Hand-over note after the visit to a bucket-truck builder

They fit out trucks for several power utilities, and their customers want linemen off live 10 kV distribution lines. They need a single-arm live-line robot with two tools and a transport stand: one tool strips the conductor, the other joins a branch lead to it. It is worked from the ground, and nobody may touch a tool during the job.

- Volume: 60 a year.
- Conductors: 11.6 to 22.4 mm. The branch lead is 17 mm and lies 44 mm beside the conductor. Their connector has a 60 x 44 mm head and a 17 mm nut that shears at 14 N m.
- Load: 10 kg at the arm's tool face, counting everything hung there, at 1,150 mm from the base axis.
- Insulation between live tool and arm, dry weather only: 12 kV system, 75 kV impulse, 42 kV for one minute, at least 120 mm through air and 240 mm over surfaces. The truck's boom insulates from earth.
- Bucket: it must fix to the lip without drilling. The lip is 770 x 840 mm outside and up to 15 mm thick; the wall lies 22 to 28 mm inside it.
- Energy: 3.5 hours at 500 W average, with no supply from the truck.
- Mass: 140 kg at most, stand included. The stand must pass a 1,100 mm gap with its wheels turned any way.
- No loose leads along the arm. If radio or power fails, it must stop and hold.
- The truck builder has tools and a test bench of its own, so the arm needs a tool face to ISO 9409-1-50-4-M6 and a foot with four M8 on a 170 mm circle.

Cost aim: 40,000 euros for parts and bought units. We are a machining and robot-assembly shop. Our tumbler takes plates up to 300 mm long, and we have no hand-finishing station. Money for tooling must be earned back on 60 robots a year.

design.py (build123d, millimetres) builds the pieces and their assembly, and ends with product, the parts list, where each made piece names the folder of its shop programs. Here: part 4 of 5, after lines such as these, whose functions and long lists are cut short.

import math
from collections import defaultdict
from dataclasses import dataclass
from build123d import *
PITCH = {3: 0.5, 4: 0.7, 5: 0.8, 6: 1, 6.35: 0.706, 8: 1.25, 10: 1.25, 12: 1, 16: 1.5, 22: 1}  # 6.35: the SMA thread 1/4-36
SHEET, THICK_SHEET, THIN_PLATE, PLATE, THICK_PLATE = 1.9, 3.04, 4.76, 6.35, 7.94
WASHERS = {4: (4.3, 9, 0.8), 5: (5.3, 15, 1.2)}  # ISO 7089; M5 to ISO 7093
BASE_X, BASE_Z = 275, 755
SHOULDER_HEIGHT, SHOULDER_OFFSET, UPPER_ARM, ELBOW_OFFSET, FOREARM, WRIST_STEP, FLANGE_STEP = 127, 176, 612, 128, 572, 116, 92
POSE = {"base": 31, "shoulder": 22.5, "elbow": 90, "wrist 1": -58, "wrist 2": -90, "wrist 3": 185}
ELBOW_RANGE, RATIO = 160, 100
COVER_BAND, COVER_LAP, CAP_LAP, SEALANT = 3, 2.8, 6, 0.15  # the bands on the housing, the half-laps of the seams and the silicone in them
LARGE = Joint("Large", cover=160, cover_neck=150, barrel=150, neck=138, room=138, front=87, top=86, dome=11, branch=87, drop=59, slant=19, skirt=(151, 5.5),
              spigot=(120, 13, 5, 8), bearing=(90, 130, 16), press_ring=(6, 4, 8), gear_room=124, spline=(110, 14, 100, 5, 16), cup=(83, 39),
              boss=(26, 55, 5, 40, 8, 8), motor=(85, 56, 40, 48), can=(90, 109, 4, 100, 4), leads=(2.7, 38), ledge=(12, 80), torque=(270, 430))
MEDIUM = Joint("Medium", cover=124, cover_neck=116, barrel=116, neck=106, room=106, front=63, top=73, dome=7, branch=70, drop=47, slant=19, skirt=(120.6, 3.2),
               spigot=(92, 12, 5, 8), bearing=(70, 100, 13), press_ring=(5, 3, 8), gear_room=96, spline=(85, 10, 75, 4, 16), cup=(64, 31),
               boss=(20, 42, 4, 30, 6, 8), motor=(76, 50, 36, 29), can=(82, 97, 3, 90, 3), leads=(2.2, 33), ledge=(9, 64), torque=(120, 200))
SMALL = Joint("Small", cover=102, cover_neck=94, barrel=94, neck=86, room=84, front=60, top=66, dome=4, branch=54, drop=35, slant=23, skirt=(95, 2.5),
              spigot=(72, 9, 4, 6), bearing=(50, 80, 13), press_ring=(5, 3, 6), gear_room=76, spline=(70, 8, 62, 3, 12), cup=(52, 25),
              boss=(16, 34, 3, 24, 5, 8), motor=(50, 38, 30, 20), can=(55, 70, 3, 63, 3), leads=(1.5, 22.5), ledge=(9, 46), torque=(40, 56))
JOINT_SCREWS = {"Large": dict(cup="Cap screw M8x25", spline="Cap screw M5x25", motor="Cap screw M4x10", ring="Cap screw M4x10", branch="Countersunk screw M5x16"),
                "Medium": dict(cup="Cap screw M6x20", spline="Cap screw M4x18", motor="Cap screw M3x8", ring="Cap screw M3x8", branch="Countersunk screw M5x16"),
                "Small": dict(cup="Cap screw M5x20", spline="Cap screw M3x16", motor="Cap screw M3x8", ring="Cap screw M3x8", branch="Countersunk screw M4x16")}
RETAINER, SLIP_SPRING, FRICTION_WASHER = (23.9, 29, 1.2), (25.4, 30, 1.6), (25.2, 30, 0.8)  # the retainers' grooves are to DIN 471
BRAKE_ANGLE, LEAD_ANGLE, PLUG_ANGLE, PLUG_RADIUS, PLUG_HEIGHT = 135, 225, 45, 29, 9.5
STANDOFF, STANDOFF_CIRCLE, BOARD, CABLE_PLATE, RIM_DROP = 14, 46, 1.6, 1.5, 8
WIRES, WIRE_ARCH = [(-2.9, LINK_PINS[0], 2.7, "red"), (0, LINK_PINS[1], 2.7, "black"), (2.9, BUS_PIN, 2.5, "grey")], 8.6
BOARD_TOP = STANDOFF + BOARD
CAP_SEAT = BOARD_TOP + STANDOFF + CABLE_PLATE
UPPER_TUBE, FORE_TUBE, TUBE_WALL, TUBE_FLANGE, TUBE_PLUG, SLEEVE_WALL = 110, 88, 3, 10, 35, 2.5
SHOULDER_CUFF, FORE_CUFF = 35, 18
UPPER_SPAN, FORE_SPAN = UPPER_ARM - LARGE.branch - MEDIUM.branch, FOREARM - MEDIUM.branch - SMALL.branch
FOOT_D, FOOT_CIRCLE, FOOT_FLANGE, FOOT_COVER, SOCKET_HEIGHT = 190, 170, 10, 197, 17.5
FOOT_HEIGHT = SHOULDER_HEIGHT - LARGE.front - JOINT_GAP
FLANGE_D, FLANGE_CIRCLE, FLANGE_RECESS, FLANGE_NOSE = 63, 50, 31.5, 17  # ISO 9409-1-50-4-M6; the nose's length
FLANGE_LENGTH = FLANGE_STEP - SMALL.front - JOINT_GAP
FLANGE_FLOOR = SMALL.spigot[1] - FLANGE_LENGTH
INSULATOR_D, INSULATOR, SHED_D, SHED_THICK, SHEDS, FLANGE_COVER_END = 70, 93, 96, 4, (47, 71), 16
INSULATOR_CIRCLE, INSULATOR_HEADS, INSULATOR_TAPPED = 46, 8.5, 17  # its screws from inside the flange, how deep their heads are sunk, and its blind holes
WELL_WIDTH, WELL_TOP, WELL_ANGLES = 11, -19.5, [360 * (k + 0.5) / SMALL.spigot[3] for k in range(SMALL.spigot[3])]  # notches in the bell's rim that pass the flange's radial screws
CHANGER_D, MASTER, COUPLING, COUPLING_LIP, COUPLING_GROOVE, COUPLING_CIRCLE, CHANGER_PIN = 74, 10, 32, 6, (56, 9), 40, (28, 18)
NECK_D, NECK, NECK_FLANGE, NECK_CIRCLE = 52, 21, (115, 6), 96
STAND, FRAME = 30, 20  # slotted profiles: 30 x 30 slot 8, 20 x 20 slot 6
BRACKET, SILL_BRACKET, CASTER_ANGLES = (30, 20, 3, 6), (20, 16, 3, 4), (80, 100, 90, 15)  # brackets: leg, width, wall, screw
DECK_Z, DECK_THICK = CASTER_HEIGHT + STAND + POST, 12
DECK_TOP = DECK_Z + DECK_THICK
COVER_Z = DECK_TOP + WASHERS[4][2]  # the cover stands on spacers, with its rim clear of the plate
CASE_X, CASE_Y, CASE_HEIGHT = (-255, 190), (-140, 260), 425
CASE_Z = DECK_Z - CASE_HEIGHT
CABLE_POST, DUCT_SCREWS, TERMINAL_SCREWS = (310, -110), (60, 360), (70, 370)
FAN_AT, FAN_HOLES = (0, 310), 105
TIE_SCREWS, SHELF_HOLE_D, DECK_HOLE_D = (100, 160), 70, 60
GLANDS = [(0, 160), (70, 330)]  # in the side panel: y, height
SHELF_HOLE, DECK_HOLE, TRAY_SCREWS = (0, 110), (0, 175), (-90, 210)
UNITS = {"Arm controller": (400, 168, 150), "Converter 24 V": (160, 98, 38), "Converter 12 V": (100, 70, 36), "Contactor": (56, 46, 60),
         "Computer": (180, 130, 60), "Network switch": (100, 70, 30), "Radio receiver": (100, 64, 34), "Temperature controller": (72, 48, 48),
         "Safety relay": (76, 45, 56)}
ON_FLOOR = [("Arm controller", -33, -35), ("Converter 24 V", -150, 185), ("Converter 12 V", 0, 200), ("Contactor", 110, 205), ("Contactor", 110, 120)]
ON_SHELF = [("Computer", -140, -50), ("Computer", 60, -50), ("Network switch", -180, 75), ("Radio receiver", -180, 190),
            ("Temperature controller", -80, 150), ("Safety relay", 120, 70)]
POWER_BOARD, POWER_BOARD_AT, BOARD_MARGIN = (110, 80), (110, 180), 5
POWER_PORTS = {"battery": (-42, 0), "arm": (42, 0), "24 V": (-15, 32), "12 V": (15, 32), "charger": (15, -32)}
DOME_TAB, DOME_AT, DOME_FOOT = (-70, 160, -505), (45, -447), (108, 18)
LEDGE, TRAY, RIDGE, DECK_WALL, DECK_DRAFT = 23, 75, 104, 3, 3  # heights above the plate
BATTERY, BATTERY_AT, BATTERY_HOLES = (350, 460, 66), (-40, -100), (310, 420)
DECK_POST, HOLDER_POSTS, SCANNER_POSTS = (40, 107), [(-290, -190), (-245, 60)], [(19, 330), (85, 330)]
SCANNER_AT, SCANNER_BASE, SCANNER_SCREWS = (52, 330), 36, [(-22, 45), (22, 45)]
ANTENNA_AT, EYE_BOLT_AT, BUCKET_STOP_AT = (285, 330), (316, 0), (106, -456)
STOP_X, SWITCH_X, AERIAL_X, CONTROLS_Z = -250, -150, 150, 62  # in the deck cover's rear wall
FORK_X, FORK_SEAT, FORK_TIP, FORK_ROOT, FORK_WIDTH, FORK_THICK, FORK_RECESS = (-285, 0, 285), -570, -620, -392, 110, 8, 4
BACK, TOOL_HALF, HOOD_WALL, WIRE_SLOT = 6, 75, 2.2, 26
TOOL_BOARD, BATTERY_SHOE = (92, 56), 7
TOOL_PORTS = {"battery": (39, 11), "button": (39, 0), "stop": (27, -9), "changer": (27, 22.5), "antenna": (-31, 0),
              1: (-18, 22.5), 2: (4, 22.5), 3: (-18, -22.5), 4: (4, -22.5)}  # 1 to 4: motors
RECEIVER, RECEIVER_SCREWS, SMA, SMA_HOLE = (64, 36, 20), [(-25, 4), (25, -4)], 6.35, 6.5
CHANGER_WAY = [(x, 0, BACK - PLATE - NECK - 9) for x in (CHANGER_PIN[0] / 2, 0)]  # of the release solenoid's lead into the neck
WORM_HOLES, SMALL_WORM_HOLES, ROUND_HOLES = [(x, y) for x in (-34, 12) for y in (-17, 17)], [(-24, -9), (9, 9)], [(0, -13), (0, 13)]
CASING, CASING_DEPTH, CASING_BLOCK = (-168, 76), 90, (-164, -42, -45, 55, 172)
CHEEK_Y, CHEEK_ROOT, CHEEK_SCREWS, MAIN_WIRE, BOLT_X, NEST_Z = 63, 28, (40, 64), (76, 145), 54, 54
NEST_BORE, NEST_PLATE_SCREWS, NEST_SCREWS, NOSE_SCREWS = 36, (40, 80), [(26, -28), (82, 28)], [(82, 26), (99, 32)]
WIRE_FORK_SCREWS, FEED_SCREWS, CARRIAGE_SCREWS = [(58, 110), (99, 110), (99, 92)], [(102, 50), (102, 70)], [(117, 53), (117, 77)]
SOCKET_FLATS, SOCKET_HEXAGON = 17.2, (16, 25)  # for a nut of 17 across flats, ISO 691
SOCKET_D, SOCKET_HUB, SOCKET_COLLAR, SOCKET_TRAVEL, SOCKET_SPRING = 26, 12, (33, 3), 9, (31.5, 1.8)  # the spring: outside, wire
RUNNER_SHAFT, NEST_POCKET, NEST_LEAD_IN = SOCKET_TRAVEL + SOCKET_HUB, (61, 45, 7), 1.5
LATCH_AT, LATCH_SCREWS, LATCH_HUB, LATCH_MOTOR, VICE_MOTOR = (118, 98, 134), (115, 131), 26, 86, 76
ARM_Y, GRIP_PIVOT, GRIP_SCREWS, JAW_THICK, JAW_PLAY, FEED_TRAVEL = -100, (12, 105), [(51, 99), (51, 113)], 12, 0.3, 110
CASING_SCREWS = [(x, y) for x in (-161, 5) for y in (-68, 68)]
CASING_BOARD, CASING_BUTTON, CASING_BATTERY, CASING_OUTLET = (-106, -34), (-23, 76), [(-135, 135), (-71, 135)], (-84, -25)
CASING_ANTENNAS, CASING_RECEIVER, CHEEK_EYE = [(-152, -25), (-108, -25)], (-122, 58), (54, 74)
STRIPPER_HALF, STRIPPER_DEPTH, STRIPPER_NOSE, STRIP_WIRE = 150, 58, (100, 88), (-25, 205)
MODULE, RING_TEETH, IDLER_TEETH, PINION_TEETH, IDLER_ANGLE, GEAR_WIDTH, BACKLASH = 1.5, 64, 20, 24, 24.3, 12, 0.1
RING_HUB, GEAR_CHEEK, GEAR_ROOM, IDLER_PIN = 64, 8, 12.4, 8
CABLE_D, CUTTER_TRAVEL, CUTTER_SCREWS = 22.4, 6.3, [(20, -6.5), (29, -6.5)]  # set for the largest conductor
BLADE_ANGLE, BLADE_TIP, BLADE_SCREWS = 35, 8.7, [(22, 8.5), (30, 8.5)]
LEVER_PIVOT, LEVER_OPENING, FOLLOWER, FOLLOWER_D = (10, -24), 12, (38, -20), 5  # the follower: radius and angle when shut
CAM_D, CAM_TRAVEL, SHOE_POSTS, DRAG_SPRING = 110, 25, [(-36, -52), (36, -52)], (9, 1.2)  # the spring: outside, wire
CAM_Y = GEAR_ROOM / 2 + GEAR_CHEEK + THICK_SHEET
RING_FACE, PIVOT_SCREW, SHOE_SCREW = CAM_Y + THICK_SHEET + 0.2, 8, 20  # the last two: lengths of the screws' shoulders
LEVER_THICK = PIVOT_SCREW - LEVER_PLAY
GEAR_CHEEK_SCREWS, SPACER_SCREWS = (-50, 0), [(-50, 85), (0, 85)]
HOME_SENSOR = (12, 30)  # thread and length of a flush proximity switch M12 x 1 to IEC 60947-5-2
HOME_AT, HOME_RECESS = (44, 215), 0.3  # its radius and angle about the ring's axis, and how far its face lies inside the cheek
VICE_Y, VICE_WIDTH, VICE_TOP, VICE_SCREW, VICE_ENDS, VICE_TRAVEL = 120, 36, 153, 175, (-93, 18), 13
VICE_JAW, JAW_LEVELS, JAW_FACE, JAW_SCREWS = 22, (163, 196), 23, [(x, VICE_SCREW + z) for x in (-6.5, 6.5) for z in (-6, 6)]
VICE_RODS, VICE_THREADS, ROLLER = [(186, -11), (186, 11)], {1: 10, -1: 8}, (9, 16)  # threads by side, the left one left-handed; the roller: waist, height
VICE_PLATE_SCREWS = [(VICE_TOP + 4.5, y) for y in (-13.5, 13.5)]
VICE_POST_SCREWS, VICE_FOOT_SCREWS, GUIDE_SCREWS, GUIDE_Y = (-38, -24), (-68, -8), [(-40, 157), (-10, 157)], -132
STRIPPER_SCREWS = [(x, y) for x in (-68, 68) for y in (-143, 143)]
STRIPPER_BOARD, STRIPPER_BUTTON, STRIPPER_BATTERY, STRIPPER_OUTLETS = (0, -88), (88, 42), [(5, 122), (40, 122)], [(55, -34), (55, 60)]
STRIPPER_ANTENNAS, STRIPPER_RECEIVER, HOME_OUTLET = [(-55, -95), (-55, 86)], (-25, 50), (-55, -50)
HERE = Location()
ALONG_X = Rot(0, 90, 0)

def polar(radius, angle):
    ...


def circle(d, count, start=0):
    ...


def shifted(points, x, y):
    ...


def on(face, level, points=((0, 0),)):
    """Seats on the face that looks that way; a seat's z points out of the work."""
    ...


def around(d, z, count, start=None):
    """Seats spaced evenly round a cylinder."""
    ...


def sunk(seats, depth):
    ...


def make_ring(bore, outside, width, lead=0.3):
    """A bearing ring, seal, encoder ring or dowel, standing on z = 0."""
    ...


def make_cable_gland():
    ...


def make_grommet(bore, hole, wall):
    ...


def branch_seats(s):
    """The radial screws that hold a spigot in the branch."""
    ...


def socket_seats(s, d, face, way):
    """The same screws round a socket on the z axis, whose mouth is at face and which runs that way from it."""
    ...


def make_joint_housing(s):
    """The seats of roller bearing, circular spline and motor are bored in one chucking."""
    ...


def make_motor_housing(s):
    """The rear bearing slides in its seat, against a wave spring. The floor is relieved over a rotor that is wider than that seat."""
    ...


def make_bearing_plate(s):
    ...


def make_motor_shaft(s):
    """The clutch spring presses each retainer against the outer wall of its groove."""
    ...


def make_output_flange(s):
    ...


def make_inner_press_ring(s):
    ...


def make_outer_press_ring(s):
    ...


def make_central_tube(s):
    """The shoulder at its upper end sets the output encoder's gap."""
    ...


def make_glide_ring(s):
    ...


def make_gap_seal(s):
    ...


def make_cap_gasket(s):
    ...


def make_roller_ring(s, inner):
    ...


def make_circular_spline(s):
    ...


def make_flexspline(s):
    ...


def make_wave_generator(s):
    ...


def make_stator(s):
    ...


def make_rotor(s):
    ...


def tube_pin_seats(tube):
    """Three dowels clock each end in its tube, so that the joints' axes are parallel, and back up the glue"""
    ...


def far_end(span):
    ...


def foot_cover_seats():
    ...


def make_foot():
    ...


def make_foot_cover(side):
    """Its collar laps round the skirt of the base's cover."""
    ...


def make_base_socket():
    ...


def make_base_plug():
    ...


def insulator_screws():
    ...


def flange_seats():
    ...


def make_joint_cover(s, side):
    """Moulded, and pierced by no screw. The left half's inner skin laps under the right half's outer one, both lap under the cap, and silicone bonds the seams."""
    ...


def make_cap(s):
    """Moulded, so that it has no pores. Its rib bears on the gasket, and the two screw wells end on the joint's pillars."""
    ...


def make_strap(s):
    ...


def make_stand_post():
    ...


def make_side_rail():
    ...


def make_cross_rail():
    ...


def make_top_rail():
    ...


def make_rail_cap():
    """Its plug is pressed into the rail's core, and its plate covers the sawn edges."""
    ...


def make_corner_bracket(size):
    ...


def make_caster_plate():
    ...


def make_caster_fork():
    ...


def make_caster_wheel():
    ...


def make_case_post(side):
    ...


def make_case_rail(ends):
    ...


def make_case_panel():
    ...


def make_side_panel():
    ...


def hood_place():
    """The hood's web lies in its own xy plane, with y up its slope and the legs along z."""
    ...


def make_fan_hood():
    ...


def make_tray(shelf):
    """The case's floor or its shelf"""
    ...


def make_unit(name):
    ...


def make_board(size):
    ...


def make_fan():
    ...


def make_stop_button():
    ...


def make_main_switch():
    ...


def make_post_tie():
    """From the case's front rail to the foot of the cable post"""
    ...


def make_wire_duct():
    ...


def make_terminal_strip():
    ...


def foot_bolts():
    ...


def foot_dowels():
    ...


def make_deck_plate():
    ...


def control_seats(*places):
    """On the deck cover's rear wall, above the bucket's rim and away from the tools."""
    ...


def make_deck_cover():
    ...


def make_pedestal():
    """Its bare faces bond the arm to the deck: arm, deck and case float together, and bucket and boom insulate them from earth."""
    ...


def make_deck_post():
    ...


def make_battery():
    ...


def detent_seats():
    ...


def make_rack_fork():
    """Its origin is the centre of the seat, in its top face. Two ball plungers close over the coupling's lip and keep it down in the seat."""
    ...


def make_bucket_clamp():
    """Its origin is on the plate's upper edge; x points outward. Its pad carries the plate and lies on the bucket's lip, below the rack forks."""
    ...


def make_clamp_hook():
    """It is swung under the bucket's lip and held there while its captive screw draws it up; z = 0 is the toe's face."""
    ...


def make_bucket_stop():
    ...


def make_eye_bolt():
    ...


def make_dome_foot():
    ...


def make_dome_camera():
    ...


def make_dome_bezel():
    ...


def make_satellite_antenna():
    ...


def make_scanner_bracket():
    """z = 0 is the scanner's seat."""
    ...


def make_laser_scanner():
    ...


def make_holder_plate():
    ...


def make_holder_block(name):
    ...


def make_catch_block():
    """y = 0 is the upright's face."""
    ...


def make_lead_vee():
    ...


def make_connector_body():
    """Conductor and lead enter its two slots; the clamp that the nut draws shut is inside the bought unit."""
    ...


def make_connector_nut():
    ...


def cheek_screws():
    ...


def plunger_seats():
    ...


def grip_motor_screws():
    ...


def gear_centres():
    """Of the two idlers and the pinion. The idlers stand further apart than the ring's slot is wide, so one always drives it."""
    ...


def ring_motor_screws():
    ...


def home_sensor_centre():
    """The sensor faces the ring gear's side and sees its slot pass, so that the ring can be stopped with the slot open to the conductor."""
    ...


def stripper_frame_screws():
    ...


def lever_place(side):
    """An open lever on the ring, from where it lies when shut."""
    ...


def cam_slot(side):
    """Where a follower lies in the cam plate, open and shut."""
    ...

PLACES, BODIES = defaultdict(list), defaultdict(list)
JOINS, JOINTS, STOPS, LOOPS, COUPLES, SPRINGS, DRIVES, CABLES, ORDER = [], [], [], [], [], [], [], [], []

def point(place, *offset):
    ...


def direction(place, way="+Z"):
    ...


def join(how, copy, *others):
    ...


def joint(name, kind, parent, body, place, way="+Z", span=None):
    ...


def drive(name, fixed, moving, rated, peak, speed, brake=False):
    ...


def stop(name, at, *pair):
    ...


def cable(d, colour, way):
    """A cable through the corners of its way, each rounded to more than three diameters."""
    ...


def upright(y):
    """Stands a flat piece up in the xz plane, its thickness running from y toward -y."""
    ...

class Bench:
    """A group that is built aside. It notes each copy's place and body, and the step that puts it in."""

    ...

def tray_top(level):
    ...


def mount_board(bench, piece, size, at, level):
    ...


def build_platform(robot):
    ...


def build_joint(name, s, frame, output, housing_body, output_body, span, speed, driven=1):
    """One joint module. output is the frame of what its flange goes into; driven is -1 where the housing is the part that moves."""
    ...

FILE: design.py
def plug_way(module, angle, pin):
    """Up from a plug's pin to the height at which the wires cross under the cap."""
    x, y = shifted([polar(pin, angle + 90)], *polar(PLUG_RADIUS, angle))[0]
    top = module.size.rear + BOARD_TOP + PLUG_HEIGHT
    return module.way((x, y, top), (x, y, top + WIRE_ARCH)), top + WIRE_ARCH


def tube_way(module, lane, pin):
    """From the board down the central tube to the output; each plug passes the tube's bore."""
    way, arch = plug_way(module, PLUG_ANGLE, pin)
    x, y = polar(lane, PLUG_ANGLE + 90)
    return way + module.way((x, y, arch), (x, y, module.size.rear))


def branch_way(module, lane, pin):
    """From the board past the motor and out through the window."""
    way, arch = plug_way(module, -PLUG_ANGLE, pin)
    s = module.size
    return way + module.way((s.drop, lane, arch), (s.drop, lane, 5), (s.branch + 6, lane, 0), (s.branch + 25, lane, 0))


def build_link(name, frame, start, d, span):
    """A link tube with its dowelled and bonded ends, its sleeve and its cuff; frame is the joint that it leaves."""
    link, title = Bench(name, name, frame * Pos(start.branch, 0, 0) * ALONG_X), name.capitalize()
    tube = link.put(f"{title} tube")
    for piece, place, way in (("head", far_end(span), "+Z"), ("root", HERE, "-Z")):
        end = link.put(f"{title} {piece}", place, way)
        join("glue", tube, end)
        join("press", end, *link.fit("Dowel 6x8", [place * seat for seat in sunk(tube_pin_seats(d), 8)], 12))
    cuff, strip = ("Shoulder cuff", SHOULDER_CUFF) if start is LARGE else ("Forearm cuff", FORE_CUFF)
    link.sleeve, link.cuff = link.put(f"{title} sleeve", travel=span + 20), link.put(cuff, travel=span + 20)
    join("glue", link.sleeve, link.cuff, end)  # beads of elastic adhesive also fill the 0.5 between sleeve and tube
    if start is LARGE:
        join("glue", link.put("Elbow collar", far_end(span)), link.sleeve)
    for angle, way in ((0, "+X"), (180, "-X")):
        join("glue", link.put(f"{title} seam strip", Pos(0, 0, strip) * Rot(0, 0, angle), way), link.sleeve)
    return link


def close_covers(covers, s, housing, *sleeves, from_front=False):
    """The halves are bonded to each other, to the housing and to the sleeve or cuff that they meet; the cap comes off for service."""
    halves = []
    for half, way in (("left", "+Y"), ("right", "-Y")):
        halves.append(covers.put(f"{s.name} {half} cover", way=way, travel=s.neck / 2 + COVER_LAP + 0.5))
        covers.onward(0, 0, -s.top - FLANGE_STEP - INSULATOR if from_front else s.front + s.top)
        join("glue", halves[-1], housing, *sleeves)
    join("glue", *halves)
    cap = covers.put(f"{s.name} cap", travel=70)
    covers.fit("Nylon screw M3x8", on("+Z", s.rear + CAP_SEAT + 2, circle(STANDOFF_CIRCLE, 2)), 25)
    return covers, s, cap, *halves


def build_arm(robot):
    full = lambda name, sense=1: (-360 - sense * POSE[name], 360 - sense * POSE[name])
    foot = Pos(BASE_X, 0, BASE_Z)
    axis1 = foot * Pos(0, 0, SHOULDER_HEIGHT)
    frame1 = axis1 * Rot(0, 0, 90 + POSE["base"])
    axis2 = frame1 * Pos(SHOULDER_OFFSET, 0, 0) * ALONG_X
    frame2 = axis2 * Rot(0, 0, 180 - POSE["shoulder"])
    frame3 = frame2 * Pos(UPPER_ARM, 0, 0) * Rot(0, 0, 180)
    axis3 = frame3 * Rot(0, 0, -POSE["elbow"])
    knee = axis3 * Pos(0, 0, -ELBOW_OFFSET) * Rot(0, 180, 0)
    modules = [build_joint("base", LARGE, frame1, axis1, "shoulder", "platform", full("base"), 120, -1),
               build_joint("shoulder", LARGE, frame2, axis2, "upper arm", "shoulder", full("shoulder", -1), 120, -1),
               build_joint("elbow", MEDIUM, frame3, axis3, "upper arm", "forearm", (POSE["elbow"] - ELBOW_RANGE, POSE["elbow"] + ELBOW_RANGE), 180)]
    frame, links = knee * Pos(FOREARM, 0, 0) * Rot(0, 0, 180), ("forearm", "first wrist link", "second wrist link", "tool")
    for k, name in enumerate(("wrist 1", "wrist 2", "wrist 3")):
        output = frame * Rot(0, 0, POSE[name])
        modules.append(build_joint(name, SMALL, frame, output, links[k], links[k + 1], full(name), 180))
        frame = output * Pos(0, 0, -WRIST_STEP) * Rot(0, -90, 0)
    base, shoulder, elbow, wrist1, wrist2, wrist3 = modules

    arm = Bench("arm")
    upper, fore = build_link("upper arm", frame2, LARGE, UPPER_TUBE, UPPER_SPAN), build_link("forearm", knee, MEDIUM, FORE_TUBE, FORE_SPAN)
    bend, inlet = arm.within("forearm", knee), [foot * seat for seat in around(LARGE.neck, SOCKET_HEIGHT, 1, 0)]
    bolts, dowels = shifted(foot_bolts(), BASE_X, 0), shifted(foot_dowels(), BASE_X, 0)

    def mate(group, place, way, s, socket, body):
        arm.take(group, way, 40, place)
        arm.fit(JOINT_SCREWS[s.name]["branch"], [socket * seat for seat in branch_seats(s)], body=body)

    plinth = arm.aside("pedestal")
    join("press", plinth.put("Pedestal", Pos(BASE_X, 0, DECK_TOP)), *plinth.fit("Dowel 8x20", on("-Z", DECK_TOP + 11, dowels) + on("+Z", BASE_Z - 11, dowels)))
    plinth.put("Foot", foot)
    plinth.fit("Cap screw M8x30", on("+Z", BASE_Z + FOOT_FLANGE, bolts))
    plinth.fit("Base socket", inlet, 20)
    arm.take(base)
    mate(shoulder, frame2, "+Z", LARGE, frame1, base.body)
    arm.take(plinth, "-Z", 40)
    arm.fit(JOINT_SCREWS["Large"]["branch"], [foot * seat for seat in socket_seats(LARGE, LARGE.neck, FOOT_HEIGHT, -1)])
    mate(upper, frame2, "+X", LARGE, frame2, shoulder.body)
    mate(elbow, frame3, "-X", MEDIUM, frame3, elbow.body)
    casting, = arm.fit("Elbow housing", [knee], 40, "forearm")
    arm.fit("Countersunk screw M5x20", [knee * seat for seat in socket_seats(MEDIUM, MEDIUM.barrel, -MEDIUM.front, 1)], body="forearm")
    mate(fore, knee, "+X", MEDIUM, knee, "forearm")
    for wrist in (wrist1, wrist2, wrist3):
        mate(wrist, wrist.frame, "-X", SMALL, wrist.frame, wrist.body)

    end = arm.within("tool", output * Pos(0, 0, -FLANGE_STEP) * Rot(180, 0, 0))
    nose = end.aside("insulated flange")
    join("press", nose.put("Tool flange"), *nose.fit("Dowel 6x12", on("+Z", -7, circle(FLANGE_CIRCLE, 1)), 30))
    insulator = nose.put("Wrist insulator")
    nose.fit("Cap screw M6x25", sunk(on("-Z", FLANGE_FLOOR, insulator_screws()), INSULATOR_HEADS), 45)
    end.take(nose, "+Z", 40)
    end.fit(JOINT_SCREWS["Small"]["branch"], flange_seats(), 25)
    join("glue", insulator, *end.lay("Well potting", [Rot(0, 0, angle) for angle in WELL_ANGLES], "poured"))
    bend.fit("Standoff M3x8", on("+Z", MEDIUM.rim, circle(STANDOFF_CIRCLE, 2)))
    join("glue", bend.put("Medium cap gasket", Pos(0, 0, MEDIUM.rim)), casting)
    closed = {bend: close_covers(bend, MEDIUM, casting, fore.cuff)}
    for module, *sleeves in ((base,), (shoulder, upper.cuff), (elbow, upper.sleeve), (wrist3,), (wrist2,), (wrist1, fore.sleeve)):
        closed[module] = close_covers(arm.within(module.body, module.frame), module.size, module.housing, *sleeves, from_front=module is wrist3)
    covers, *_, left, right = closed[elbow]
    for half, angle, way in ((left, 0, "+Y"), (right, 180, "-Y")):
        join("glue", covers.put("Elbow band", Rot(0, 0, angle), way, 70), half)
    for covers, s, *under in closed.values():
        join("glue", covers.put(f"{s.name} strap", travel=s.front + s.top), *under)  # double-sided tape that peels off for service
    join("glue", end.put("Flange cover", travel=FLANGE_LENGTH + INSULATOR), insulator)  # neutral silicone, in an unbroken ring
    end.put("Changer master", Pos(0, 0, INSULATOR))
    end.fit("Cap screw M6x16", on("+Z", INSULATOR + MASTER - 6.5, circle(FLANGE_CIRCLE, 4)), 45)

    robot.take(arm, "+Z", 120)
    robot.fit("Cap screw M8x30", on("-Z", DECK_Z, bolts))
    for half, way in (("Left", "+Y"), ("Right", "-Y")):
        robot.put(f"{half} foot cover", foot, way, 102)
        robot.onward(250, 0, 0)
    robot.fit("Nylon screw M4x8", [foot * seat for seat in sunk(foot_cover_seats(), -2)], 40)
    robot.fit("Base plug", inlet, 20)

    for lane, pin, d, colour in WIRES:
        cable(d, colour, tube_way(base, lane, pin) + robot.way(*[(BASE_X + x, lane, BASE_Z + z) for x, z in ((0, 45), (0, SOCKET_HEIGHT), (57, SOCKET_HEIGHT))]))
        cable(d, colour, branch_way(base, lane, pin) + tube_way(shoulder, lane, pin)[::-1])
        cable(d, colour, branch_way(shoulder, lane, pin) + branch_way(elbow, -lane, pin)[::-1])
        turn = bend.way(*[(x, lane, z) for x, z in ((0, -70), (0, 0), (70, 0))])
        cable(d, colour, tube_way(elbow, lane, pin) + turn + branch_way(wrist1, -lane, pin)[::-1])
        cable(d, colour, tube_way(wrist1, lane, pin) + branch_way(wrist2, lane, pin)[::-1])
        cable(d, colour, tube_way(wrist2, lane, pin) + branch_way(wrist3, -lane, pin)[::-1])
    return end.frame * Pos(0, 0, INSULATOR + MASTER)


def tool_frame(coupling):
    return coupling * Pos(0, 0, COUPLING + NECK + PLATE - BACK)


def close_tool(tool, screws):
    """The hood's screws, the neck and the changer's tool side."""
    top = BACK - PLATE
    tool.fit("Tapping screw 3.5x16", on("-Z", top, screws))
    tool.put("Tool neck", Pos(0, 0, top - NECK), "-Z")
    tool.fit("Countersunk screw M5x12", on("-Z", top - NECK_FLANGE[1], circle(NECK_CIRCLE, 4, 45)))
    coupling = tool.put("Changer coupling", Pos(0, 0, top - NECK - COUPLING), "-Z")
    tool.fit("Cap screw M5x20", on("-Z", top - NECK - 10, circle(COUPLING_CIRCLE, 4, 45)), 45)
    return coupling


def fit_through_wall(bench, piece, nut, seats, wall=HOOD_WALL, travel=18):
    bench.fit(piece, seats, travel + 7)
    bench.fit(nut, [seat * Rot(180, 0, 0) for seat in sunk(seats, wall)], travel)


def fit_radios(hood, receiver, aerials):
    """The safe-stop receiver inside the wall, and an antenna each for it and the tool board."""
    inside = sunk([receiver], HOOD_WALL)[0] * Rot(180, 0, 0)
    hood.fit("Stop receiver", [inside], 10)
    hood.onward(0, 0, -100)
    hood.fit("Button screw M4x8", [inside * seat for seat in on("-Z", -HOOD_WALL, RECEIVER_SCREWS)])
    fit_through_wall(hood, "Stub antenna", "Antenna nut", aerials)


def wire_tool(tool, board, *leads):
    """Each lead: diameter, way."""
    for d, way, port, height in leads:
        at, = shifted([TOOL_PORTS[port]], *board)
        cable(d, "black", tool.way(*way, (*at, height), (*at, BACK + BOARD_TOP)))


def build_connecting_tool(coupling):
    tool = Bench("connecting tool", "tool", tool_frame(coupling))
    outside, nest = CHEEK_Y + THICK_PLATE, NEST_Z + THICK_PLATE
    both = lambda y, points: on("+Y", y, points) + on("-Y", -y, points)

    head, runner = tool.aside("head"), Pos(BOLT_X, 0, NEST_Z)
    head.put("Nest plate", Pos(0, 0, NEST_Z))
    motor = head.step([head.copy("Nut runner motor", runner), head.copy("Nut runner shaft", runner, "runner shaft")], "-Z")
    head.fit("Countersunk screw M4x16", on("+Z", nest, shifted(WORM_HOLES, BOLT_X, 0)))
    spring, socket = head.put("Socket spring", Pos(BOLT_X, 0, nest)), head.put("Nut socket", runner * Pos(0, 0, SOCKET_TRAVEL), body="socket")
    washer = head.put("Large washer M5", runner * Pos(0, 0, RUNNER_SHAFT), body="runner shaft")
    head.fit("Button screw M5x12", [runner * Pos(0, 0, RUNNER_SHAFT + WASHERS[5][2])], 30, "runner shaft")
    head.put("Clamp nest", Pos(BOLT_X, 0, nest))
    head.fit("Cap screw M4x30", on("+Z", nest + 23, NEST_SCREWS), 80)
    head.fit("Spring plunger", [Pos(BOLT_X, 0, nest) * seat for seat in sunk(plunger_seats(), 1.5)], 22)
    joint("nut runner", "hinge", "tool", "runner shaft", tool.frame * runner)
    joint("socket", "slide", "runner shaft", "socket", tool.frame * runner, "-Z", (0, SOCKET_TRAVEL))
    stop("socket", 0, socket, washer)
    stop("socket", SOCKET_TRAVEL, socket, motor[0])
    SPRINGS.append({"copy": spring, "from": ["tool", point(tool.frame, BOLT_X, 0, nest)],
                    "to": ["socket", point(tool.frame * runner, 0, 0, SOCKET_TRAVEL + SOCKET_HEXAGON[1] - SOCKET_COLLAR[1])]})
    drive("nut runner", *motor, 12, 18, 120)  # the peak is what the bridge's 3.2 A give; the nut shears at 14 N m

    head.put("Plain cheek", upright(-CHEEK_Y), "-Y")
    slide = head.step([head.copy("Feed slide", upright(0)), head.copy("Feed carriage", upright(0), "lead arm")], "+X")
    head.put("Nose cover", upright(0), "+Y", 140)
    head.put("Latch cheek", upright(outside), "+Y")
    head.fit("Button screw M4x16", both(outside, FEED_SCREWS + [(x, NEST_Z + THICK_PLATE / 2) for x in NEST_PLATE_SCREWS]))
    head.fit("Tapping screw 3.5x16", both(outside, NOSE_SCREWS))
    joint("lead feed", "slide", "tool", "lead arm", tool.frame * Pos(112, 0, 65), "-Y", (0, FEED_TRAVEL))
    for end in (0, FEED_TRAVEL):
        stop("lead feed", end, *slide[::-1])
    drive("lead feed", *slide, 60, 120, 80, brake=True)

    catch, pivot = tool.aside("latch"), Pos(*LATCH_AT)
    catch.put("Latch bracket", Pos(0, 0, LATCH_AT[2]))
    motor = catch.step([catch.copy("Latch motor", pivot), catch.copy("Latch shaft", pivot, "wire latch")], "-Z")
    catch.fit("Countersunk screw M3x12", [pivot * seat for seat in on("+Z", THICK_PLATE, ROUND_HOLES)])
    catch.put("Wire latch", pivot * Pos(0, 0, 9), body="wire latch")
    catch.fit("Set screw M4x8", [pivot * on("+X", 11.2, [(0, 16)])[0]], body="wire latch")
    joint("wire latch", "hinge", "tool", "wire latch", tool.frame * pivot, span=(0, 90))
    drive("wire latch", *motor, 2, 5, 180)

    arm, back = tool.aside("lead arm", "lead arm"), ARM_Y - THICK_PLATE
    x, z = GRIP_PIVOT
    pivot = Plane((x, back, z), x_dir=(0, 0, 1), z_dir=(0, 1, 0)).location
    arm.put("Lead arm", upright(ARM_Y))
    motor = arm.step([arm.copy("Gripper motor", pivot), arm.copy("Gripper shaft", pivot * Rot(0, 0, -90), "lead jaw")], "-Y")
    arm.fit("Countersunk screw M3x12", on("+Y", ARM_Y, grip_motor_screws()))
    arm.put("Moving jaw", Pos(x, 0, z) * upright(ARM_Y + JAW_THICK - JAW_PLAY), "+Y", body="lead jaw")
    arm.fit("Set screw M4x8", on("-X", x - 10.4, [(ARM_Y + JAW_THICK / 2, z)]), body="lead jaw")
    arm.put("Fixed jaw", upright(ARM_Y + JAW_THICK), "+Y")
    arm.put("Jaw keeper", upright(ARM_Y + JAW_THICK + THIN_PLATE), "+Y")
    arm.fit("Countersunk screw M4x25", on("+Y", ARM_Y + JAW_THICK + THIN_PLATE, GRIP_SCREWS))
    joint("lead gripper", "hinge", "lead arm", "lead jaw", tool.frame * pivot, span=(-13, 12))
    drive("lead gripper", *motor, 1.5, 3, 60, brake=True)

    tool.put("Casing plate")
    tool.fit("Lead grommet", on("-Z", BACK - PLATE), 12)
    mount_board(tool, "Tool board", TOOL_BOARD, CASING_BOARD, BACK)
    tool.take(head)
    tool.fit("Countersunk screw M4x16", on("-Z", BACK - PLATE, cheek_screws()))
    hood, (_, _, _, wall, depth) = tool.aside("casing"), CASING_BLOCK
    hood.put("Casing")
    fit_through_wall(hood, "Power button", "Panel nut M12", on("+Y", TOOL_HALF, [CASING_BUTTON]))
    fit_radios(hood, on("+Y", TOOL_HALF, [CASING_RECEIVER])[0], on("+Z", depth, CASING_ANTENNAS))
    hood.fit("Tool grommet", on("+Z", depth, [CASING_OUTLET]), 10)
    hood.step([hood.copy("Casing battery shoe"), hood.copy("Casing battery")], "+Y")
    hood.fit("Button screw M4x8", on("-Y", wall - HOOD_WALL, CASING_BATTERY))
    hood.onward(0, 0, -depth)
    tool.take(hood, "+Z", 260)
    tool.put("Wire fork", upright(outside + PLATE), "+Y")
    tool.put("Wire fork", upright(-outside), "-Y")
    tool.fit("Button screw M4x12", both(outside + PLATE, WIRE_FORK_SCREWS))
    tool.take(catch, "+Y")
    tool.fit("Button screw M4x16", on("-Y", CHEEK_Y, [(x, LATCH_AT[2] + THICK_PLATE / 2) for x in LATCH_SCREWS]))
    tool.take(arm, "-Y")
    tool.fit("Button screw M4x16", on("-Y", back, CARRIAGE_SCREWS), body="lead arm")
    close_tool(tool, CASING_SCREWS)

    lead, (aerial, second), (u, v) = back - 12.5, CASING_ANTENNAS, CASING_RECEIVER
    receiver = TOOL_HALF - HOOD_WALL - RECEIVER[2]
    wire_tool(tool, CASING_BOARD,
              (3, [(-103, wall, 115), (-103, 10, 115)], "battery", 70),
              (3, [(u + 20, receiver, v + 8), (u + 20, 20, v + 8)], "stop", v + 8),
              (1.5, [*CHANGER_WAY, (0, 0, 10), (-50, -2, 10), (-56, -4, 32)], "changer", 32),
              (2.5, [(-101, 20, 34), (-124, 20, 34)], 1, 34),  # nut runner
              (2.5, [(*LATCH_AT[:2], LATCH_AT[2] - LATCH_MOTOR), (*LATCH_AT[:2], 30), (95, 84, 13), (95, 50, 13), (-60, 50, 13), (-112, 46, 45), (-112, 5, 45)], 2, 45),  # latch
              (2.5, [(92, -50, 46), (-106, -50, 46)], 3, 46),  # feed slide
              (1.5, [(CASING_BUTTON[0], y, CASING_BUTTON[1]) for y in (TOOL_HALF - 16, CASING_BOARD[1])], "button", CASING_BUTTON[1]),
              (1.5, [(*aerial, depth - 9), (*aerial, 80)], "antenna", 50),
              (3, [(x, lead, 42), (x, lead, 26), (-25, lead, 26), (-25, lead, 200), (-45, -20, 235), (*CASING_OUTLET, 235), (*CASING_OUTLET, 95)], 4, 55))  # gripper
    for end in CABLES[-1]["through"][:5]:
        end[0] = "lead arm"
    cable(1.5, "black", tool.way((*second, depth - 9), (*second, 100), (u, 20, v + 8), (u, receiver, v + 8)))
    return tool


def fit_cutter(cutter):
    """Cam plate, drag shoes, levers, jaws and blade, in the ring's frame: they lie toward -z."""
    over = lambda level, at=(0, 0): Pos(*at, -level) * Rot(0, 180, 0)
    cheek, shoes = CAM_Y - THICK_SHEET, CAM_Y + 2 * THICK_SHEET
    cutter.put("Drag shoe", over(cheek), "-Z", body="platform")
    cam = cutter.put("Cam plate", Pos(0, 0, -CAM_Y - THICK_SHEET), "-Z", body="cam plate")
    shoe = cutter.put("Drag shoe", over(CAM_Y + THICK_SHEET), "-Z", body="platform")
    for at, spring in zip(SHOE_POSTS, cutter.fit("Drag spring", [over(shoes, at) for at in SHOE_POSTS], 30, "platform")):
        SPRINGS.append({"copy": spring, "from": ["platform", point(cutter.frame, *at, -shoes)], "to": ["platform", point(cutter.frame, *at, -cheek - SHOE_SCREW)]})
    cutter.fit("Shoulder screw 6x20", [over(cheek, at) for at in SHOE_POSTS], 40, "platform")
    joint("cutter cam", "hinge", "stripping ring", "cam plate", cutter.frame, "-Z", (0, CAM_TRAVEL))
    JOINTS[-1].update(holds_by=[shoe, cam])
    for side, name in ((1, "jaw lever"), (-1, "blade lever")):
        lever = Bench(name, name, cutter.frame * lever_place(side))
        flat = lambda level, thick: over(level) if side < 0 else Pos(0, 0, -level - thick)
        seats = lambda level, points: [over(level, (side * x, y)) for x, y in points]
        arm, jaw = lever.put("Cutter lever", flat(RING_FACE, LEVER_THICK)), RING_FACE + LEVER_THICK
        follower = lever.put("Dowel 5x10", seats(CAM_Y + 0.1, [polar(*FOLLOWER)])[0])
        join("press", follower, arm)
        lever.put("Ring jaw", flat(jaw, THIN_PLATE), "-Z")
        lever.fit("Button screw M4x12", seats(jaw + THIN_PLATE, CUTTER_SCREWS))
        if side < 0:
            lever.put("Blade", over(jaw + THIN_PLATE), "-Z")
            lever.fit("Cap screw M3x6", seats(jaw + THIN_PLATE + THICK_SHEET, BLADE_SCREWS))
        cutter.take(lever, "-Z", 40)
        pivot = seats(RING_FACE, [LEVER_PIVOT])
        cutter.fit("Shoulder screw 6x8", pivot, 30)
        joint(name, "hinge", "stripping ring", name, cutter.frame * pivot[0], "-Z" if side > 0 else "+Z")
        opened, shut = [cutter.frame * Pos(p.X, p.Y, -CAM_Y - THICK_SHEET / 2) for p in cam_slot(side)]
        LOOPS.append({"between": ["cam plate", name], "type": "slot", "at": point(opened), "axis": direction(cutter.frame),
                      "along": [round(v, 6) for v in (shut.position - opened.position).normalized()]})
    for end in (0, CAM_TRAVEL):
        stop("cutter cam", end, cam, follower)


def build_vice(tool):
    (left, right), (x, z) = VICE_ENDS, STRIP_WIRE
    vice, axis = tool.aside("vice"), Plane((right, VICE_Y, VICE_SCREW), x_dir=(0, 0, 1), z_dir=(-1, 0, 0)).location
    frame, jaws = vice.put("Vice frame", upright(VICE_Y)), {}
    joint("vice screw", "hinge", "platform", "vice screw", tool.frame * axis, "-Z", (0, 360 * VICE_TRAVEL / PITCH[8]))
    join("press", frame, *vice.fit("Dowel 8x100", on("+X", right - 100, [(VICE_Y + y, level) for level, y in VICE_RODS])))
    spindle = vice.aside("spindle")
    plate = spindle.put("Vice end plate", axis * Pos(-VICE_SCREW, 0, 0))
    motor = spindle.step([spindle.copy("Vice motor", axis), spindle.copy("Vice screw", axis, "vice screw")], "+X", 140)
    spindle.fit("Cap screw M3x12", [axis * seat for seat in on("+Z", THICK_PLATE, ROUND_HOLES)])
    for side, name, piece in ((1, "vice", "Vice jaw"), (-1, "left vice", "Left vice jaw")):
        jaw = Bench(f"{name} jaw", f"{name} jaw", tool.frame * Pos(x + side * (VICE_TRAVEL + VICE_JAW / 2), VICE_Y, 0))
        jaws[name] = jaw.put(piece, upright(0))
        jaw.put("Jaw cover", upright(JAW_FACE + SHEET), "+Y")
        jaw.fit("Cap screw M3x6", on("+Y", JAW_FACE + SHEET, JAW_SCREWS))
        jaw.step([jaw.copy("Roller stud", Pos(0, 0, JAW_LEVELS[1])), jaw.copy("Vee roller", Pos(0, 0, z), f"{name} roller")])
        spindle.take(jaw, "-X", 140)
        joint(name, "slide", "platform", jaw.body, jaw.frame * Pos(0, 0, VICE_SCREW), "-X" if side > 0 else "+X", (0, VICE_TRAVEL))
        joint(f"{name} roller", "hinge", jaw.body, f"{name} roller", jaw.frame * Pos(0, 0, z))
    vice.take(spindle, "+X", 140)
    vice.fit("Cap screw M4x18", on("+X", right, [(VICE_Y + y, level) for level, y in VICE_PLATE_SCREWS]))
    vice.put("Vice knob", axis * Pos(0, 0, right - left + 1), "-X", body="vice screw")
    vice.fit("Set screw M4x8", [axis * seat for seat in on("+X", 10.4, [(0, right - left + 7)])], body="vice screw")
    vice.put("Vice post", upright(VICE_Y), "-Z")
    vice.fit("Button screw M4x16", on("-Z", VICE_TOP - 10, [(u, VICE_Y) for u in VICE_FOOT_SCREWS]))
    vice.put("Guide vee", upright(VICE_Y - VICE_WIDTH / 2), "-Y")
    vice.fit("Cap screw M3x12", on("-Y", VICE_Y - VICE_WIDTH / 2 - PLATE, GUIDE_SCREWS))
    for (name, jaw), other in zip(jaws.items(), reversed(jaws.values())):
        COUPLES.append({"follows": name, "drive": "vice screw", "ratio": PITCH[8] / 360, "between": [jaw, motor[1]], "left": name == "left vice"})
        stop(name, 0, jaw, plate if name == "vice" else frame)
        stop(name, VICE_TRAVEL, jaw, other)
    drive("vice screw", *motor, 0.4, 1.2, 1800)
    return vice

def build_stripper(coupling):
    tool = Bench("stripper", "platform", tool_frame(coupling))
    *idlers, pinion = gear_centres()
    outside = GEAR_ROOM / 2 + GEAR_CHEEK
    wheel = lambda centre, phase=0: Pos(centre[0], 0, centre[1]) * upright(0) * Rot(0, 0, phase)

    def meshed(centre, teeth, phase, other, other_teeth):
        line = math.degrees(math.atan2(other[1] - centre[1], other[0] - centre[0]))
        return line + 180 + ((line - phase) * teeth + 180) / other_teeth

    phases = [meshed(STRIP_WIRE, RING_TEETH, 0, centre, IDLER_TEETH) for centre in idlers]
    driver = wheel(pinion, meshed(idlers[0], IDLER_TEETH, phases[0], pinion, PINION_TEETH) % (360 / PINION_TEETH))
    head = tool.aside("head")
    cheek = head.put("Motor cheek", upright(-GEAR_ROOM / 2))
    motor = head.step([head.copy("Ring motor", Plane((pinion[0], -outside, pinion[1]), x_dir=(-1, 0, 0), z_dir=(0, 1, 0)).location),
                       head.copy("Ring motor shaft", driver * Pos(0, 0, outside) * Rot(180, 0, 0), "pinion")], "-Y")
    head.fit("Countersunk screw M4x16", on("+Y", -GEAR_ROOM / 2, ring_motor_screws()))
    head.put("Pinion", driver, "+Y", body="pinion")
    head.fit("Set screw M4x5", [driver * around(22, -10.5, 1, 180)[0]], body="pinion")
    join("press", cheek, *head.fit("Dowel 8x28", on("+Y", -outside, idlers)))
    joint("stripping motor", "hinge", "platform", "pinion", tool.frame * driver)
    drive("stripping motor", *motor, 4.5, 5.7, 480)
    for k, (centre, phase) in enumerate(zip(idlers, phases), 1):
        idler = head.put("Idler", wheel(centre, phase), "+Y", body=f"idler {k}")
        joint(f"idler {k}", "hinge", "platform", f"idler {k}", tool.frame * wheel(centre))
        COUPLES.append({"follows": f"idler {k}", "drive": "stripping motor", "ratio": -PINION_TEETH / IDLER_TEETH, "between": [idler, "Pinion-1"]})
    head.put("Ring gear", wheel(STRIP_WIRE), "+Y", body="stripping ring")
    joint("stripping ring", "hinge", "platform", "stripping ring", tool.frame * wheel(STRIP_WIRE))
    COUPLES.append({"follows": "stripping ring", "drive": "idler 1", "ratio": -IDLER_TEETH / RING_TEETH, "between": ["Ring gear-1", "Idler-1"]})
    head.fit("Cheek spacer", on("+Y", -GEAR_ROOM / 2, SPACER_SCREWS), 30)
    head.put("Gear cheek", upright(outside), "+Y")
    head.fit("Cap screw M4x25", on("+Y", outside - 3, SPACER_SCREWS), 32)
    (home_x, home_z), home_y = home_sensor_centre(), -GEAR_ROOM / 2 - HOME_RECESS
    head.fit("Home sensor", on("-Y", home_y, [(home_x, home_z)]), 30)
    head.fit("Panel nut M12", on("-Y", -outside, [(home_x, home_z)]), 30)
    fit_cutter(head.within("stripping ring", tool.frame * wheel(STRIP_WIRE)))

    tool.put("Stripper plate")
    tool.fit("Lead grommet", on("-Z", BACK - PLATE), 12)
    mount_board(tool, "Tool board", TOOL_BOARD, STRIPPER_BOARD, BACK)
    hood = tool.aside("hood")
    hood.put("Stripper hood")
    fit_through_wall(hood, "Power button", "Panel nut M12", on("+X", TOOL_HALF, [STRIPPER_BUTTON]))
    fit_radios(hood, on("+Z", STRIPPER_DEPTH, [STRIPPER_RECEIVER])[0], on("+Z", STRIPPER_DEPTH, STRIPPER_ANTENNAS))
    hood.fit("Tool grommet", on("+Z", STRIPPER_DEPTH, [*STRIPPER_OUTLETS, HOME_OUTLET]), 10)
    hood.step([hood.copy("Stripper battery shoe"), hood.copy("Stripper battery")])
    hood.fit("Button screw M4x8", on("-Z", STRIPPER_NOSE[1] - HOOD_WALL, STRIPPER_BATTERY), 90)
    tool.take(hood)
    tool.take(head, "+Z", 80)
    tool.take(build_vice(tool), "+Z", 140)
    tool.put("Guide leg", upright(GUIDE_Y))
    tool.fit("Countersunk screw M4x16", on("-Z", BACK - PLATE, stripper_frame_screws()))
    tool.put("Guide vee", upright(GUIDE_Y - THICK_PLATE), "-Y")
    tool.fit("Cap screw M3x12", on("-Y", GUIDE_Y - THICK_PLATE - PLATE, GUIDE_SCREWS))
    join("rests", close_tool(tool, STRIPPER_SCREWS), "Rack fork-3")

    (ring_hole, vice_hole), (aerial, second), (u, v) = STRIPPER_OUTLETS, STRIPPER_ANTENNAS, STRIPPER_RECEIVER
    receiver = STRIPPER_DEPTH - HOOD_WALL - RECEIVER[2] + 5
    cable(1.5, "black", tool.way((*second, STRIPPER_DEPTH - 9), (*second, receiver), (u - 20, v + RECEIVER[1] / 2, receiver)))
    wire_tool(tool, STRIPPER_BOARD,
              (3, [(22, 122, STRIPPER_NOSE[1]), (22, 122, 36), (22, -40, 36)], "battery", 36),
              (3, [(u + RECEIVER[0] / 2, v, receiver), (27, v, receiver)], "stop", receiver),
              (1.5, [*CHANGER_WAY, (0, 0, 30), (32, 0, 30)], "changer", 30),
              (1.5, [(*aerial, STRIPPER_DEPTH - 9), (*aerial, 36)], "antenna", 36),
              (2.5, [(*ring_hole, pinion[1] + 1), (*ring_hole, 44)], 1, 44),  # ring motor
              (2.5, [(75, VICE_Y - 17.5, VICE_SCREW), (75, 70, VICE_SCREW), (*vice_hole, 90), (*vice_hole, 48), (15, -40, 48)], 2, 48),  # vice motor
              (3, [(home_x, home_y - HOME_SENSOR[1], home_z), (home_x, HOME_OUTLET[1], home_z), (*HOME_OUTLET, 90), (*HOME_OUTLET, 44)], 3, 44),  # home sensor
              (1.5, [(TOOL_HALF - 16, *STRIPPER_BUTTON), (50, *STRIPPER_BUTTON), (50, STRIPPER_BOARD[1], 36)], "button", 36))
    return tool


def wire_platform(robot):
    floor, shelf, wall = tray_top(0), tray_top(1), CASE_X[1] + FRAME / 2
    tops = defaultdict(list)
    for level, units in ((floor, ON_FLOOR), (shelf, ON_SHELF)):
        for name, x, y in units:
            tops[name].append((x, y, level + UNITS[name][2]))
    tops["Power board"].append((*POWER_BOARD_AT, shelf + BOARD_TOP))

    def port(name, dx=0, dy=0, k=0):
        x, y, z = tops[name][k]
        return x + dx, y + dy, z

    def over(d, colour, a, b, height):
        cable(d, colour, robot.way(a, (*a[:2], height), (*b[:2], height), b))

    def down(d, colour, a, b, gap, high, low):
        hole = shifted([gap], *SHELF_HOLE)[0]
        cable(d, colour, robot.way(a, (*a[:2], shelf + high), (*hole, shelf + high), (*hole, floor + low), (*b[:2], floor + low), b))

    def from_deck(d, colour, way, gap, b, high):
        hole = shifted([gap], *DECK_HOLE)[0]
        cable(d, colour, robot.way(*way, (*hole, way[-1][2]), (*hole, shelf + high), (*b[:2], shelf + high), b))

    button, switch, aerial = [Pos(0, 0, COVER_Z) * seat for seat in control_seats(STOP_X, SWITCH_X, AERIAL_X)]
    x, y, z = point(switch, 22, 0, -44)
    cable(8, "red", robot.way((SWITCH_X, BATTERY_AT[1] + BATTERY[1] / 2, z - 12), point(switch, 0, 0, -56)))
    from_deck(8, "red", [(x, y, z), (x + 60, y, z)], (-4, -16), port("Power board", *POWER_PORTS["battery"]), 140)
    down(6, "red", port("Power board", *POWER_PORTS["arm"]), port("Contactor", 15, 0), (18, 12), 90, 130)
    over(6, "red", port("Contactor", -15, 0), port("Contactor", -15, 8, 1), floor + 85)
    x, y, z = port("Contactor", 15, -8, 1)
    controller = ON_FLOOR[0][2] + UNITS["Arm controller"][1] / 2
    cable(6, "red", robot.way((x, y, z), (x, y, z + 30), (x, controller, z + 30)))
    down(4, "red", port("Power board", *POWER_PORTS["24 V"]), port("Converter 24 V", 70, 35), (-10, 22), 70, 90)
    down(4, "red", port("Power board", *POWER_PORTS["12 V"]), port("Converter 12 V", 35, 15), (4, 25), 80, 70)
    for k, load in enumerate([port("Computer", 70, 50), port("Computer", -70, 50, 1), port("Network switch", 35, 20), port("Radio receiver", 35, 15),
                              port("Temperature controller", 20, 0), port("Safety relay", -28, 10)]):
        down(3, "blue", load, port("Converter 24 V", -60 + 18 * k, 35), polar(22, 150 + 25 * k), 85 + 5 * k, 100 + 6 * k)
    for k in (0, 1):
        down(2.5, "yellow", port("Safety relay", -10 + 12 * k, 10), port("Contactor", 0, -14, k), (20, -6 - 6 * k), 120 + 5 * k, 110 + 5 * k)
        over(5, "green", port("Computer", -40, 52, k), port("Network switch", -30 + 25 * k, -20), shelf + 130 + 8 * k)
    a, hole = port("Network switch", 20, -20), SHELF_HOLE
    cable(5, "green", robot.way(a, (*a[:2], shelf + 150), (*hole, shelf + 150), (*hole, floor + 60), (hole[0], controller, floor + 60)))
    over(5, "green", port("Radio receiver", -30, -15), port("Network switch", -30, 20), shelf + 60)
    over(2.5, "yellow", port("Radio receiver", 10, -15), port("Safety relay", 14, 10), shelf + 160)
    from_deck(3, "yellow", [point(button, 0, 0, -32), point(button, 0, 0, -60), (SWITCH_X, 280, COVER_Z + 30)], (-18, 0), port("Safety relay", 28, 10), 185)
    a, hole = port("Safety relay", -20, -12), shifted([(12, 2)], *SHELF_HOLE)[0]
    cable(2.5, "yellow", robot.way(a, (*a[:2], shelf + 112), (*hole, shelf + 112), (*hole, floor + 40), (hole[0], controller, floor + 40)))
    from_deck(3, "black", [point(aerial, 0, 0, -9), point(aerial, 0, 0, -60), (110, 280, COVER_Z + 50)], (14, -12), port("Radio receiver", -10, 15), 192)
    fan, control = point(hood_place(), FAN_AT[0], FAN_AT[1], SHEET + 25), port("Temperature controller", -20, 0)
    cable(2.5, "black", robot.way(fan, (fan[0] + 30, fan[1], fan[2] + 1), (*control[:2], fan[2] + 5), control))

    run = DECK_TOP + 8
    from_deck(4, "black", [(*DOME_AT, COVER_Z + LEDGE + DOME_FOOT[1]), (*DOME_AT, run), (146, -370, run), (146, 175, run)], (16, 0), port("Computer", 20, 52, 1), 170)
    down(3, "white", port("Computer", 45, 52, 1), port("Converter 12 V", -35, 15), (8, -24), 78, 80)
    from_deck(5, "black", [(*SCANNER_AT, DECK_TOP + DECK_POST[1] + SCANNER_BASE), (*SCANNER_AT, run), (SCANNER_AT[0], 270, run)], (-4, 14), port("Network switch", 5, 20), 178)
    from_deck(3, "black", [(*ANTENNA_AT, COVER_Z + RIDGE), (*ANTENNA_AT, run), (140, 300, run)], (10, 12), port("Computer", 20, 52), 166)

    # The arm's cable: from the controller out through the side panel, under the deck's end and up to the foot
    (y, z), inlet = shifted(GLANDS, 0, CASE_Z)[0], BASE_Z + SOCKET_HEIGHT
    start, plug = ON_FLOOR[0][1] + UNITS["Arm controller"][0] / 2, BASE_X + LARGE.neck / 2 + 82
    gap = DECK_Z - 6  # between the plate and the bucket's lip
    cable(8, "grey", robot.way((start, y, z), (wall + 50, y, z), (wall + 50, -35, gap), (402, -35, gap), (422, -25, 612), (462, -10, 620), (456, y, inlet), (plug, y, inlet)))
    # Service terminals on the cable post: charger and outside stop contacts, with their jumpers
    (y, z), (x, side) = shifted(GLANDS, 0, CASE_Z)[1], (CABLE_POST[0] + FRAME / 2, CABLE_POST[1] + 30)
    source = port("Power board", *POWER_PORTS["charger"])
    bowed = lambda by, shift, z: (*shifted([polar(by, 55)], x, side + shift)[0], z)  # toward the rear, clear of the bucket's wall
    cable(6, "black", robot.way(source, (*source[:2], z), (170, y, z), (wall + 60, y, z), bowed(60, 0, z), bowed(56, 0, z - 110), bowed(0, 0, z - 110)))
    for high, low, bow, shift in ((350, 270, 40, -10), (310, 190, 48, 8), (240, 150, 38, -4), (170, 120, 46, 10), (135, 92, 66, -10)):
        cable(5, "black", robot.way(*[bowed(k * bow, shift, CASE_Z + z) for k, z in ((0, high), (0.6, high), (1, (high + low) / 2), (0.6, low), (0, low))]))


def build_robot():
    robot = Bench("robot")
    build_platform(robot)
    coupling = build_arm(robot)
    robot.take(build_connecting_tool(coupling), "+Z", 25, coupling)
    robot.take(build_stripper(Pos(FORK_X[2], FORK_SEAT, DECK_Z - FORK_RECESS + COUPLING_LIP) * Rot(180, 0, 0)), "+Z", FORK_RECESS + 0.5)
    robot.onward(0, -330, 0)
    robot.fit("Spring plunger", [Pos(x, FORK_SEAT, DECK_Z) * seat for x in FORK_X for seat in sunk(detent_seats(), 1.8)], 22)
    wire_platform(robot)
    ORDER.extend(robot.steps)
    return coupling * Pos(0, 0, -INSULATOR - MASTER)


def copies(name, piece):
    return [place * piece for place in PLACES[name]]


def made(folder, material, finish, **more):
    return {"folder": folder, "material": material, "finish": finish, **more}


def bought(name, finish, material, grams, *threads, **more):
    return {"bought": name, "finish": finish, "material": material, "grams": grams, **({"threads": sum(threads, [])} if threads else {}), **more}


def thread(d, seats, depth, male=False):
    return [{"male": male, "d": d, "pitch": PITCH[d], "from": point(seat), "to": point(seat, 0, 0, -depth)} for seat in seats]


if __name__ == "__main__":
    flange_face = build_robot()
    assembly = Compound(children=[
        *copies("Cross rail", make_cross_rail()),  # Cross rail
        *copies("Side rail", make_side_rail()),  # Side rail
        *copies("Top rail", make_top_rail()),  # Top rail
        *copies("Rail cap", make_rail_cap()),  # Rail cap
        *copies("Stand post", make_stand_post()),  # Stand post
        *copies("Corner bracket", make_corner_bracket(BRACKET)),  # Corner bracket
        *copies("Caster plate", make_caster_plate()),  # Caster plate
        *copies("Caster fork", make_caster_fork()),  # Caster fork
        *copies("Caster wheel", make_caster_wheel()),  # Caster wheel
        *copies("Left case post", make_case_post(-1)),  # Left case post
        *copies("Right case post", make_case_post(1)),  # Right case post
        *copies("Case cross rail", make_case_rail(CASE_X)),  # Case cross rail
        *copies("Case side rail", make_case_rail(CASE_Y)),  # Case side rail
        *copies("Sill bracket", make_corner_bracket(SILL_BRACKET)),  # Sill bracket
        *copies("Front panel", make_case_panel()),  # Front panel
        *copies("Rear panel", make_case_panel()),  # Rear panel
        *copies("Side panel", make_side_panel()),  # Side panel
        *copies("Fan hood", make_fan_hood()),  # Fan hood
        *copies("Case floor", make_tray(False)),  # Case floor
        *copies("Case shelf", make_tray(True)),  # Case shelf
        *copies("Arm controller", make_unit("Arm controller")),  # Arm controller
        *copies("Converter 24 V", make_unit("Converter 24 V")),  # Converter 24 V
        *copies("Converter 12 V", make_unit("Converter 12 V")),  # Converter 12 V
        *copies("Contactor", make_unit("Contactor")),  # Contactor
        *copies("Computer", make_unit("Computer")),  # Computer
        *copies("Network switch", make_unit("Network switch")),  # Network switch
        *copies("Radio receiver", make_unit("Radio receiver")),  # Radio receiver
        *copies("Temperature controller", make_unit("Temperature controller")),  # Temperature controller
        *copies("Safety relay", make_unit("Safety relay")),  # Safety relay
        *copies("Power board", make_board(POWER_BOARD)),  # Power board
        *copies("Fan", make_fan()),  # Fan
        *copies("Stop button", make_stop_button()),  # Stop button
        *copies("Main switch", make_main_switch()),  # Main switch
        *copies("Cable gland", make_cable_gland()),  # Cable gland
        *copies("Shelf grommet", make_grommet(SHELF_HOLE_D - 6, SHELF_HOLE_D, THICK_SHEET)),  # Shelf grommet
        *copies("Deck grommet", make_grommet(DECK_HOLE_D - 6, DECK_HOLE_D, DECK_THICK)),  # Deck grommet
        *copies("Post tie", make_post_tie()),  # Post tie
        *copies("Wire duct", make_wire_duct()),  # Wire duct
        *copies("Terminal strip", make_terminal_strip()),  # Terminal strip
        *copies("Deck plate", make_deck_plate()),  # Deck plate
        *copies("Deck cover", make_deck_cover()),  # Deck cover
        *copies("Pedestal", make_pedestal()),  # Pedestal
        *copies("Deck post", make_deck_post()),  # Deck post
        *copies("Battery", make_battery()),  # Battery
        *copies("Rack fork", make_rack_fork()),  # Rack fork
        *copies("Bucket clamp", make_bucket_clamp()),  # Bucket clamp
        *copies("Clamp hook", make_clamp_hook()),  # Clamp hook
        *copies("Screw retainer", make_ring(8, 13, 0.5, 0)),  # Screw retainer
        *copies("Bucket stop", make_bucket_stop()),  # Bucket stop
        *copies("Eye bolt", make_eye_bolt()),  # Eye bolt
        *copies("Dome foot", make_dome_foot()),  # Dome foot
        *copies("Dome camera", make_dome_camera()),  # Dome camera
        *copies("Dome bezel", make_dome_bezel()),  # Dome bezel
        *copies("Satellite antenna", make_satellite_antenna()),  # Satellite antenna
        *copies("Scanner bracket", make_scanner_bracket()),  # Scanner bracket
        *copies("Laser scanner", make_laser_scanner()),  # Laser scanner
        *copies("Holder plate", make_holder_plate()),  # Holder plate
        *copies("Front upright", make_holder_block("Front upright")),  # Front upright
        *copies("Connector seat", make_holder_block("Connector seat")),  # Connector seat
        *copies("Lead rest", make_holder_block("Lead rest")),  # Lead rest
        *copies("Rear upright", make_holder_block("Rear upright")),  # Rear upright
        *copies("Catch block", make_catch_block()),  # Catch block
        *copies("Lead vee", make_lead_vee()),  # Lead vee
        *copies("Connector body", make_connector_body()),  # Connector body
        *copies("Connector nut", make_connector_nut()),  # Connector nut
        *copies("Foot", make_foot()),  # Foot
        *copies("Left foot cover", make_foot_cover(1)),  # Left foot cover
        *copies("Right foot cover", make_foot_cover(-1)),  # Right foot cover
        *copies("Base socket", make_base_socket()),  # Base socket
        *copies("Base plug", make_base_plug()),  # Base plug
        *copies("Large joint housing", make_joint_housing(LARGE)),  # Large joint housing
        *copies("Large motor housing", make_motor_housing(LARGE)),  # Large motor housing
        *copies("Large bearing plate", make_bearing_plate(LARGE)),  # Large bearing plate
        *copies("Large motor shaft", make_motor_shaft(LARGE)),  # Large motor shaft
        *copies("Large output flange", make_output_flange(LARGE)),  # Large output flange
        *copies("Large inner press ring", make_inner_press_ring(LARGE)),  # Large inner press ring
        *copies("Large outer press ring", make_outer_press_ring(LARGE)),  # Large outer press ring
        *copies("Large central tube", make_central_tube(LARGE)),  # Large central tube
        *copies("Large glide ring", make_glide_ring(LARGE)),  # Large glide ring
        *copies("Large gap seal", make_gap_seal(LARGE)),  # Large gap seal
        *copies("Large cap gasket", make_cap_gasket(LARGE)),  # Large cap gasket
        *copies("Large cap", make_cap(LARGE)),  # Large cap
        *copies("Large strap", make_strap(LARGE)),  # Large strap
        *copies("Large left cover", make_joint_cover(LARGE, 1)),  # Large left cover
        *copies("Large right cover", make_joint_cover(LARGE, -1)),  # Large right cover
        *copies("Large circular spline", make_circular_spline(LARGE)),  # Large circular spline
        *copies("Large flexspline", make_flexspline(LARGE)),  # Large flexspline
        *copies("Large wave generator", make_wave_generator(LARGE)),  # Large wave generator
        *copies("Large stator", make_stator(LARGE)),  # Large stator
        *copies("Large rotor", make_rotor(LARGE)),  # Large rotor
        *copies("Large clutch wave spring", make_ring(*SLIP_SPRING, 0)),  # Large clutch wave spring
        *copies("Large roller inner ring", make_roller_ring(LARGE, True)),  # Large roller inner ring
        *copies("Large roller outer ring", make_roller_ring(LARGE, False)),  # Large roller outer ring
        *copies("Medium joint housing", make_joint_housing(MEDIUM)),  # Medium joint housing
        *copies("Medium motor housing", make_motor_housing(MEDIUM)),  # Medium motor housing
        *copies("Medium bearing plate", make_bearing_plate(MEDIUM)),  # Medium bearing plate
        *copies("Medium motor shaft", make_motor_shaft(MEDIUM)),  # Medium motor shaft
        *copies("Medium output flange", make_output_flange(MEDIUM)),  # Medium output flange
        *copies("Medium inner press ring", make_inner_press_ring(MEDIUM)),  # Medium inner press ring
        *copies("Medium outer press ring", make_outer_press_ring(MEDIUM)),  # Medium outer press ring
        *copies("Medium central tube", make_central_tube(MEDIUM)),  # Medium central tube
        *copies("Medium glide ring", make_glide_ring(MEDIUM)),  # Medium glide ring
        *copies("Medium gap seal", make_gap_seal(MEDIUM)),  # Medium gap seal
        *copies("Medium cap gasket", make_cap_gasket(MEDIUM)),  # Medium cap gasket
        *copies("Medium cap", make_cap(MEDIUM)),  # Medium cap
        *copies("Medium strap", make_strap(MEDIUM)),  # Medium strap
        *copies("Medium left cover", make_joint_cover(MEDIUM, 1)),  # Medium left cover
        *copies("Medium right cover", make_joint_cover(MEDIUM, -1)),  # Medium right cover
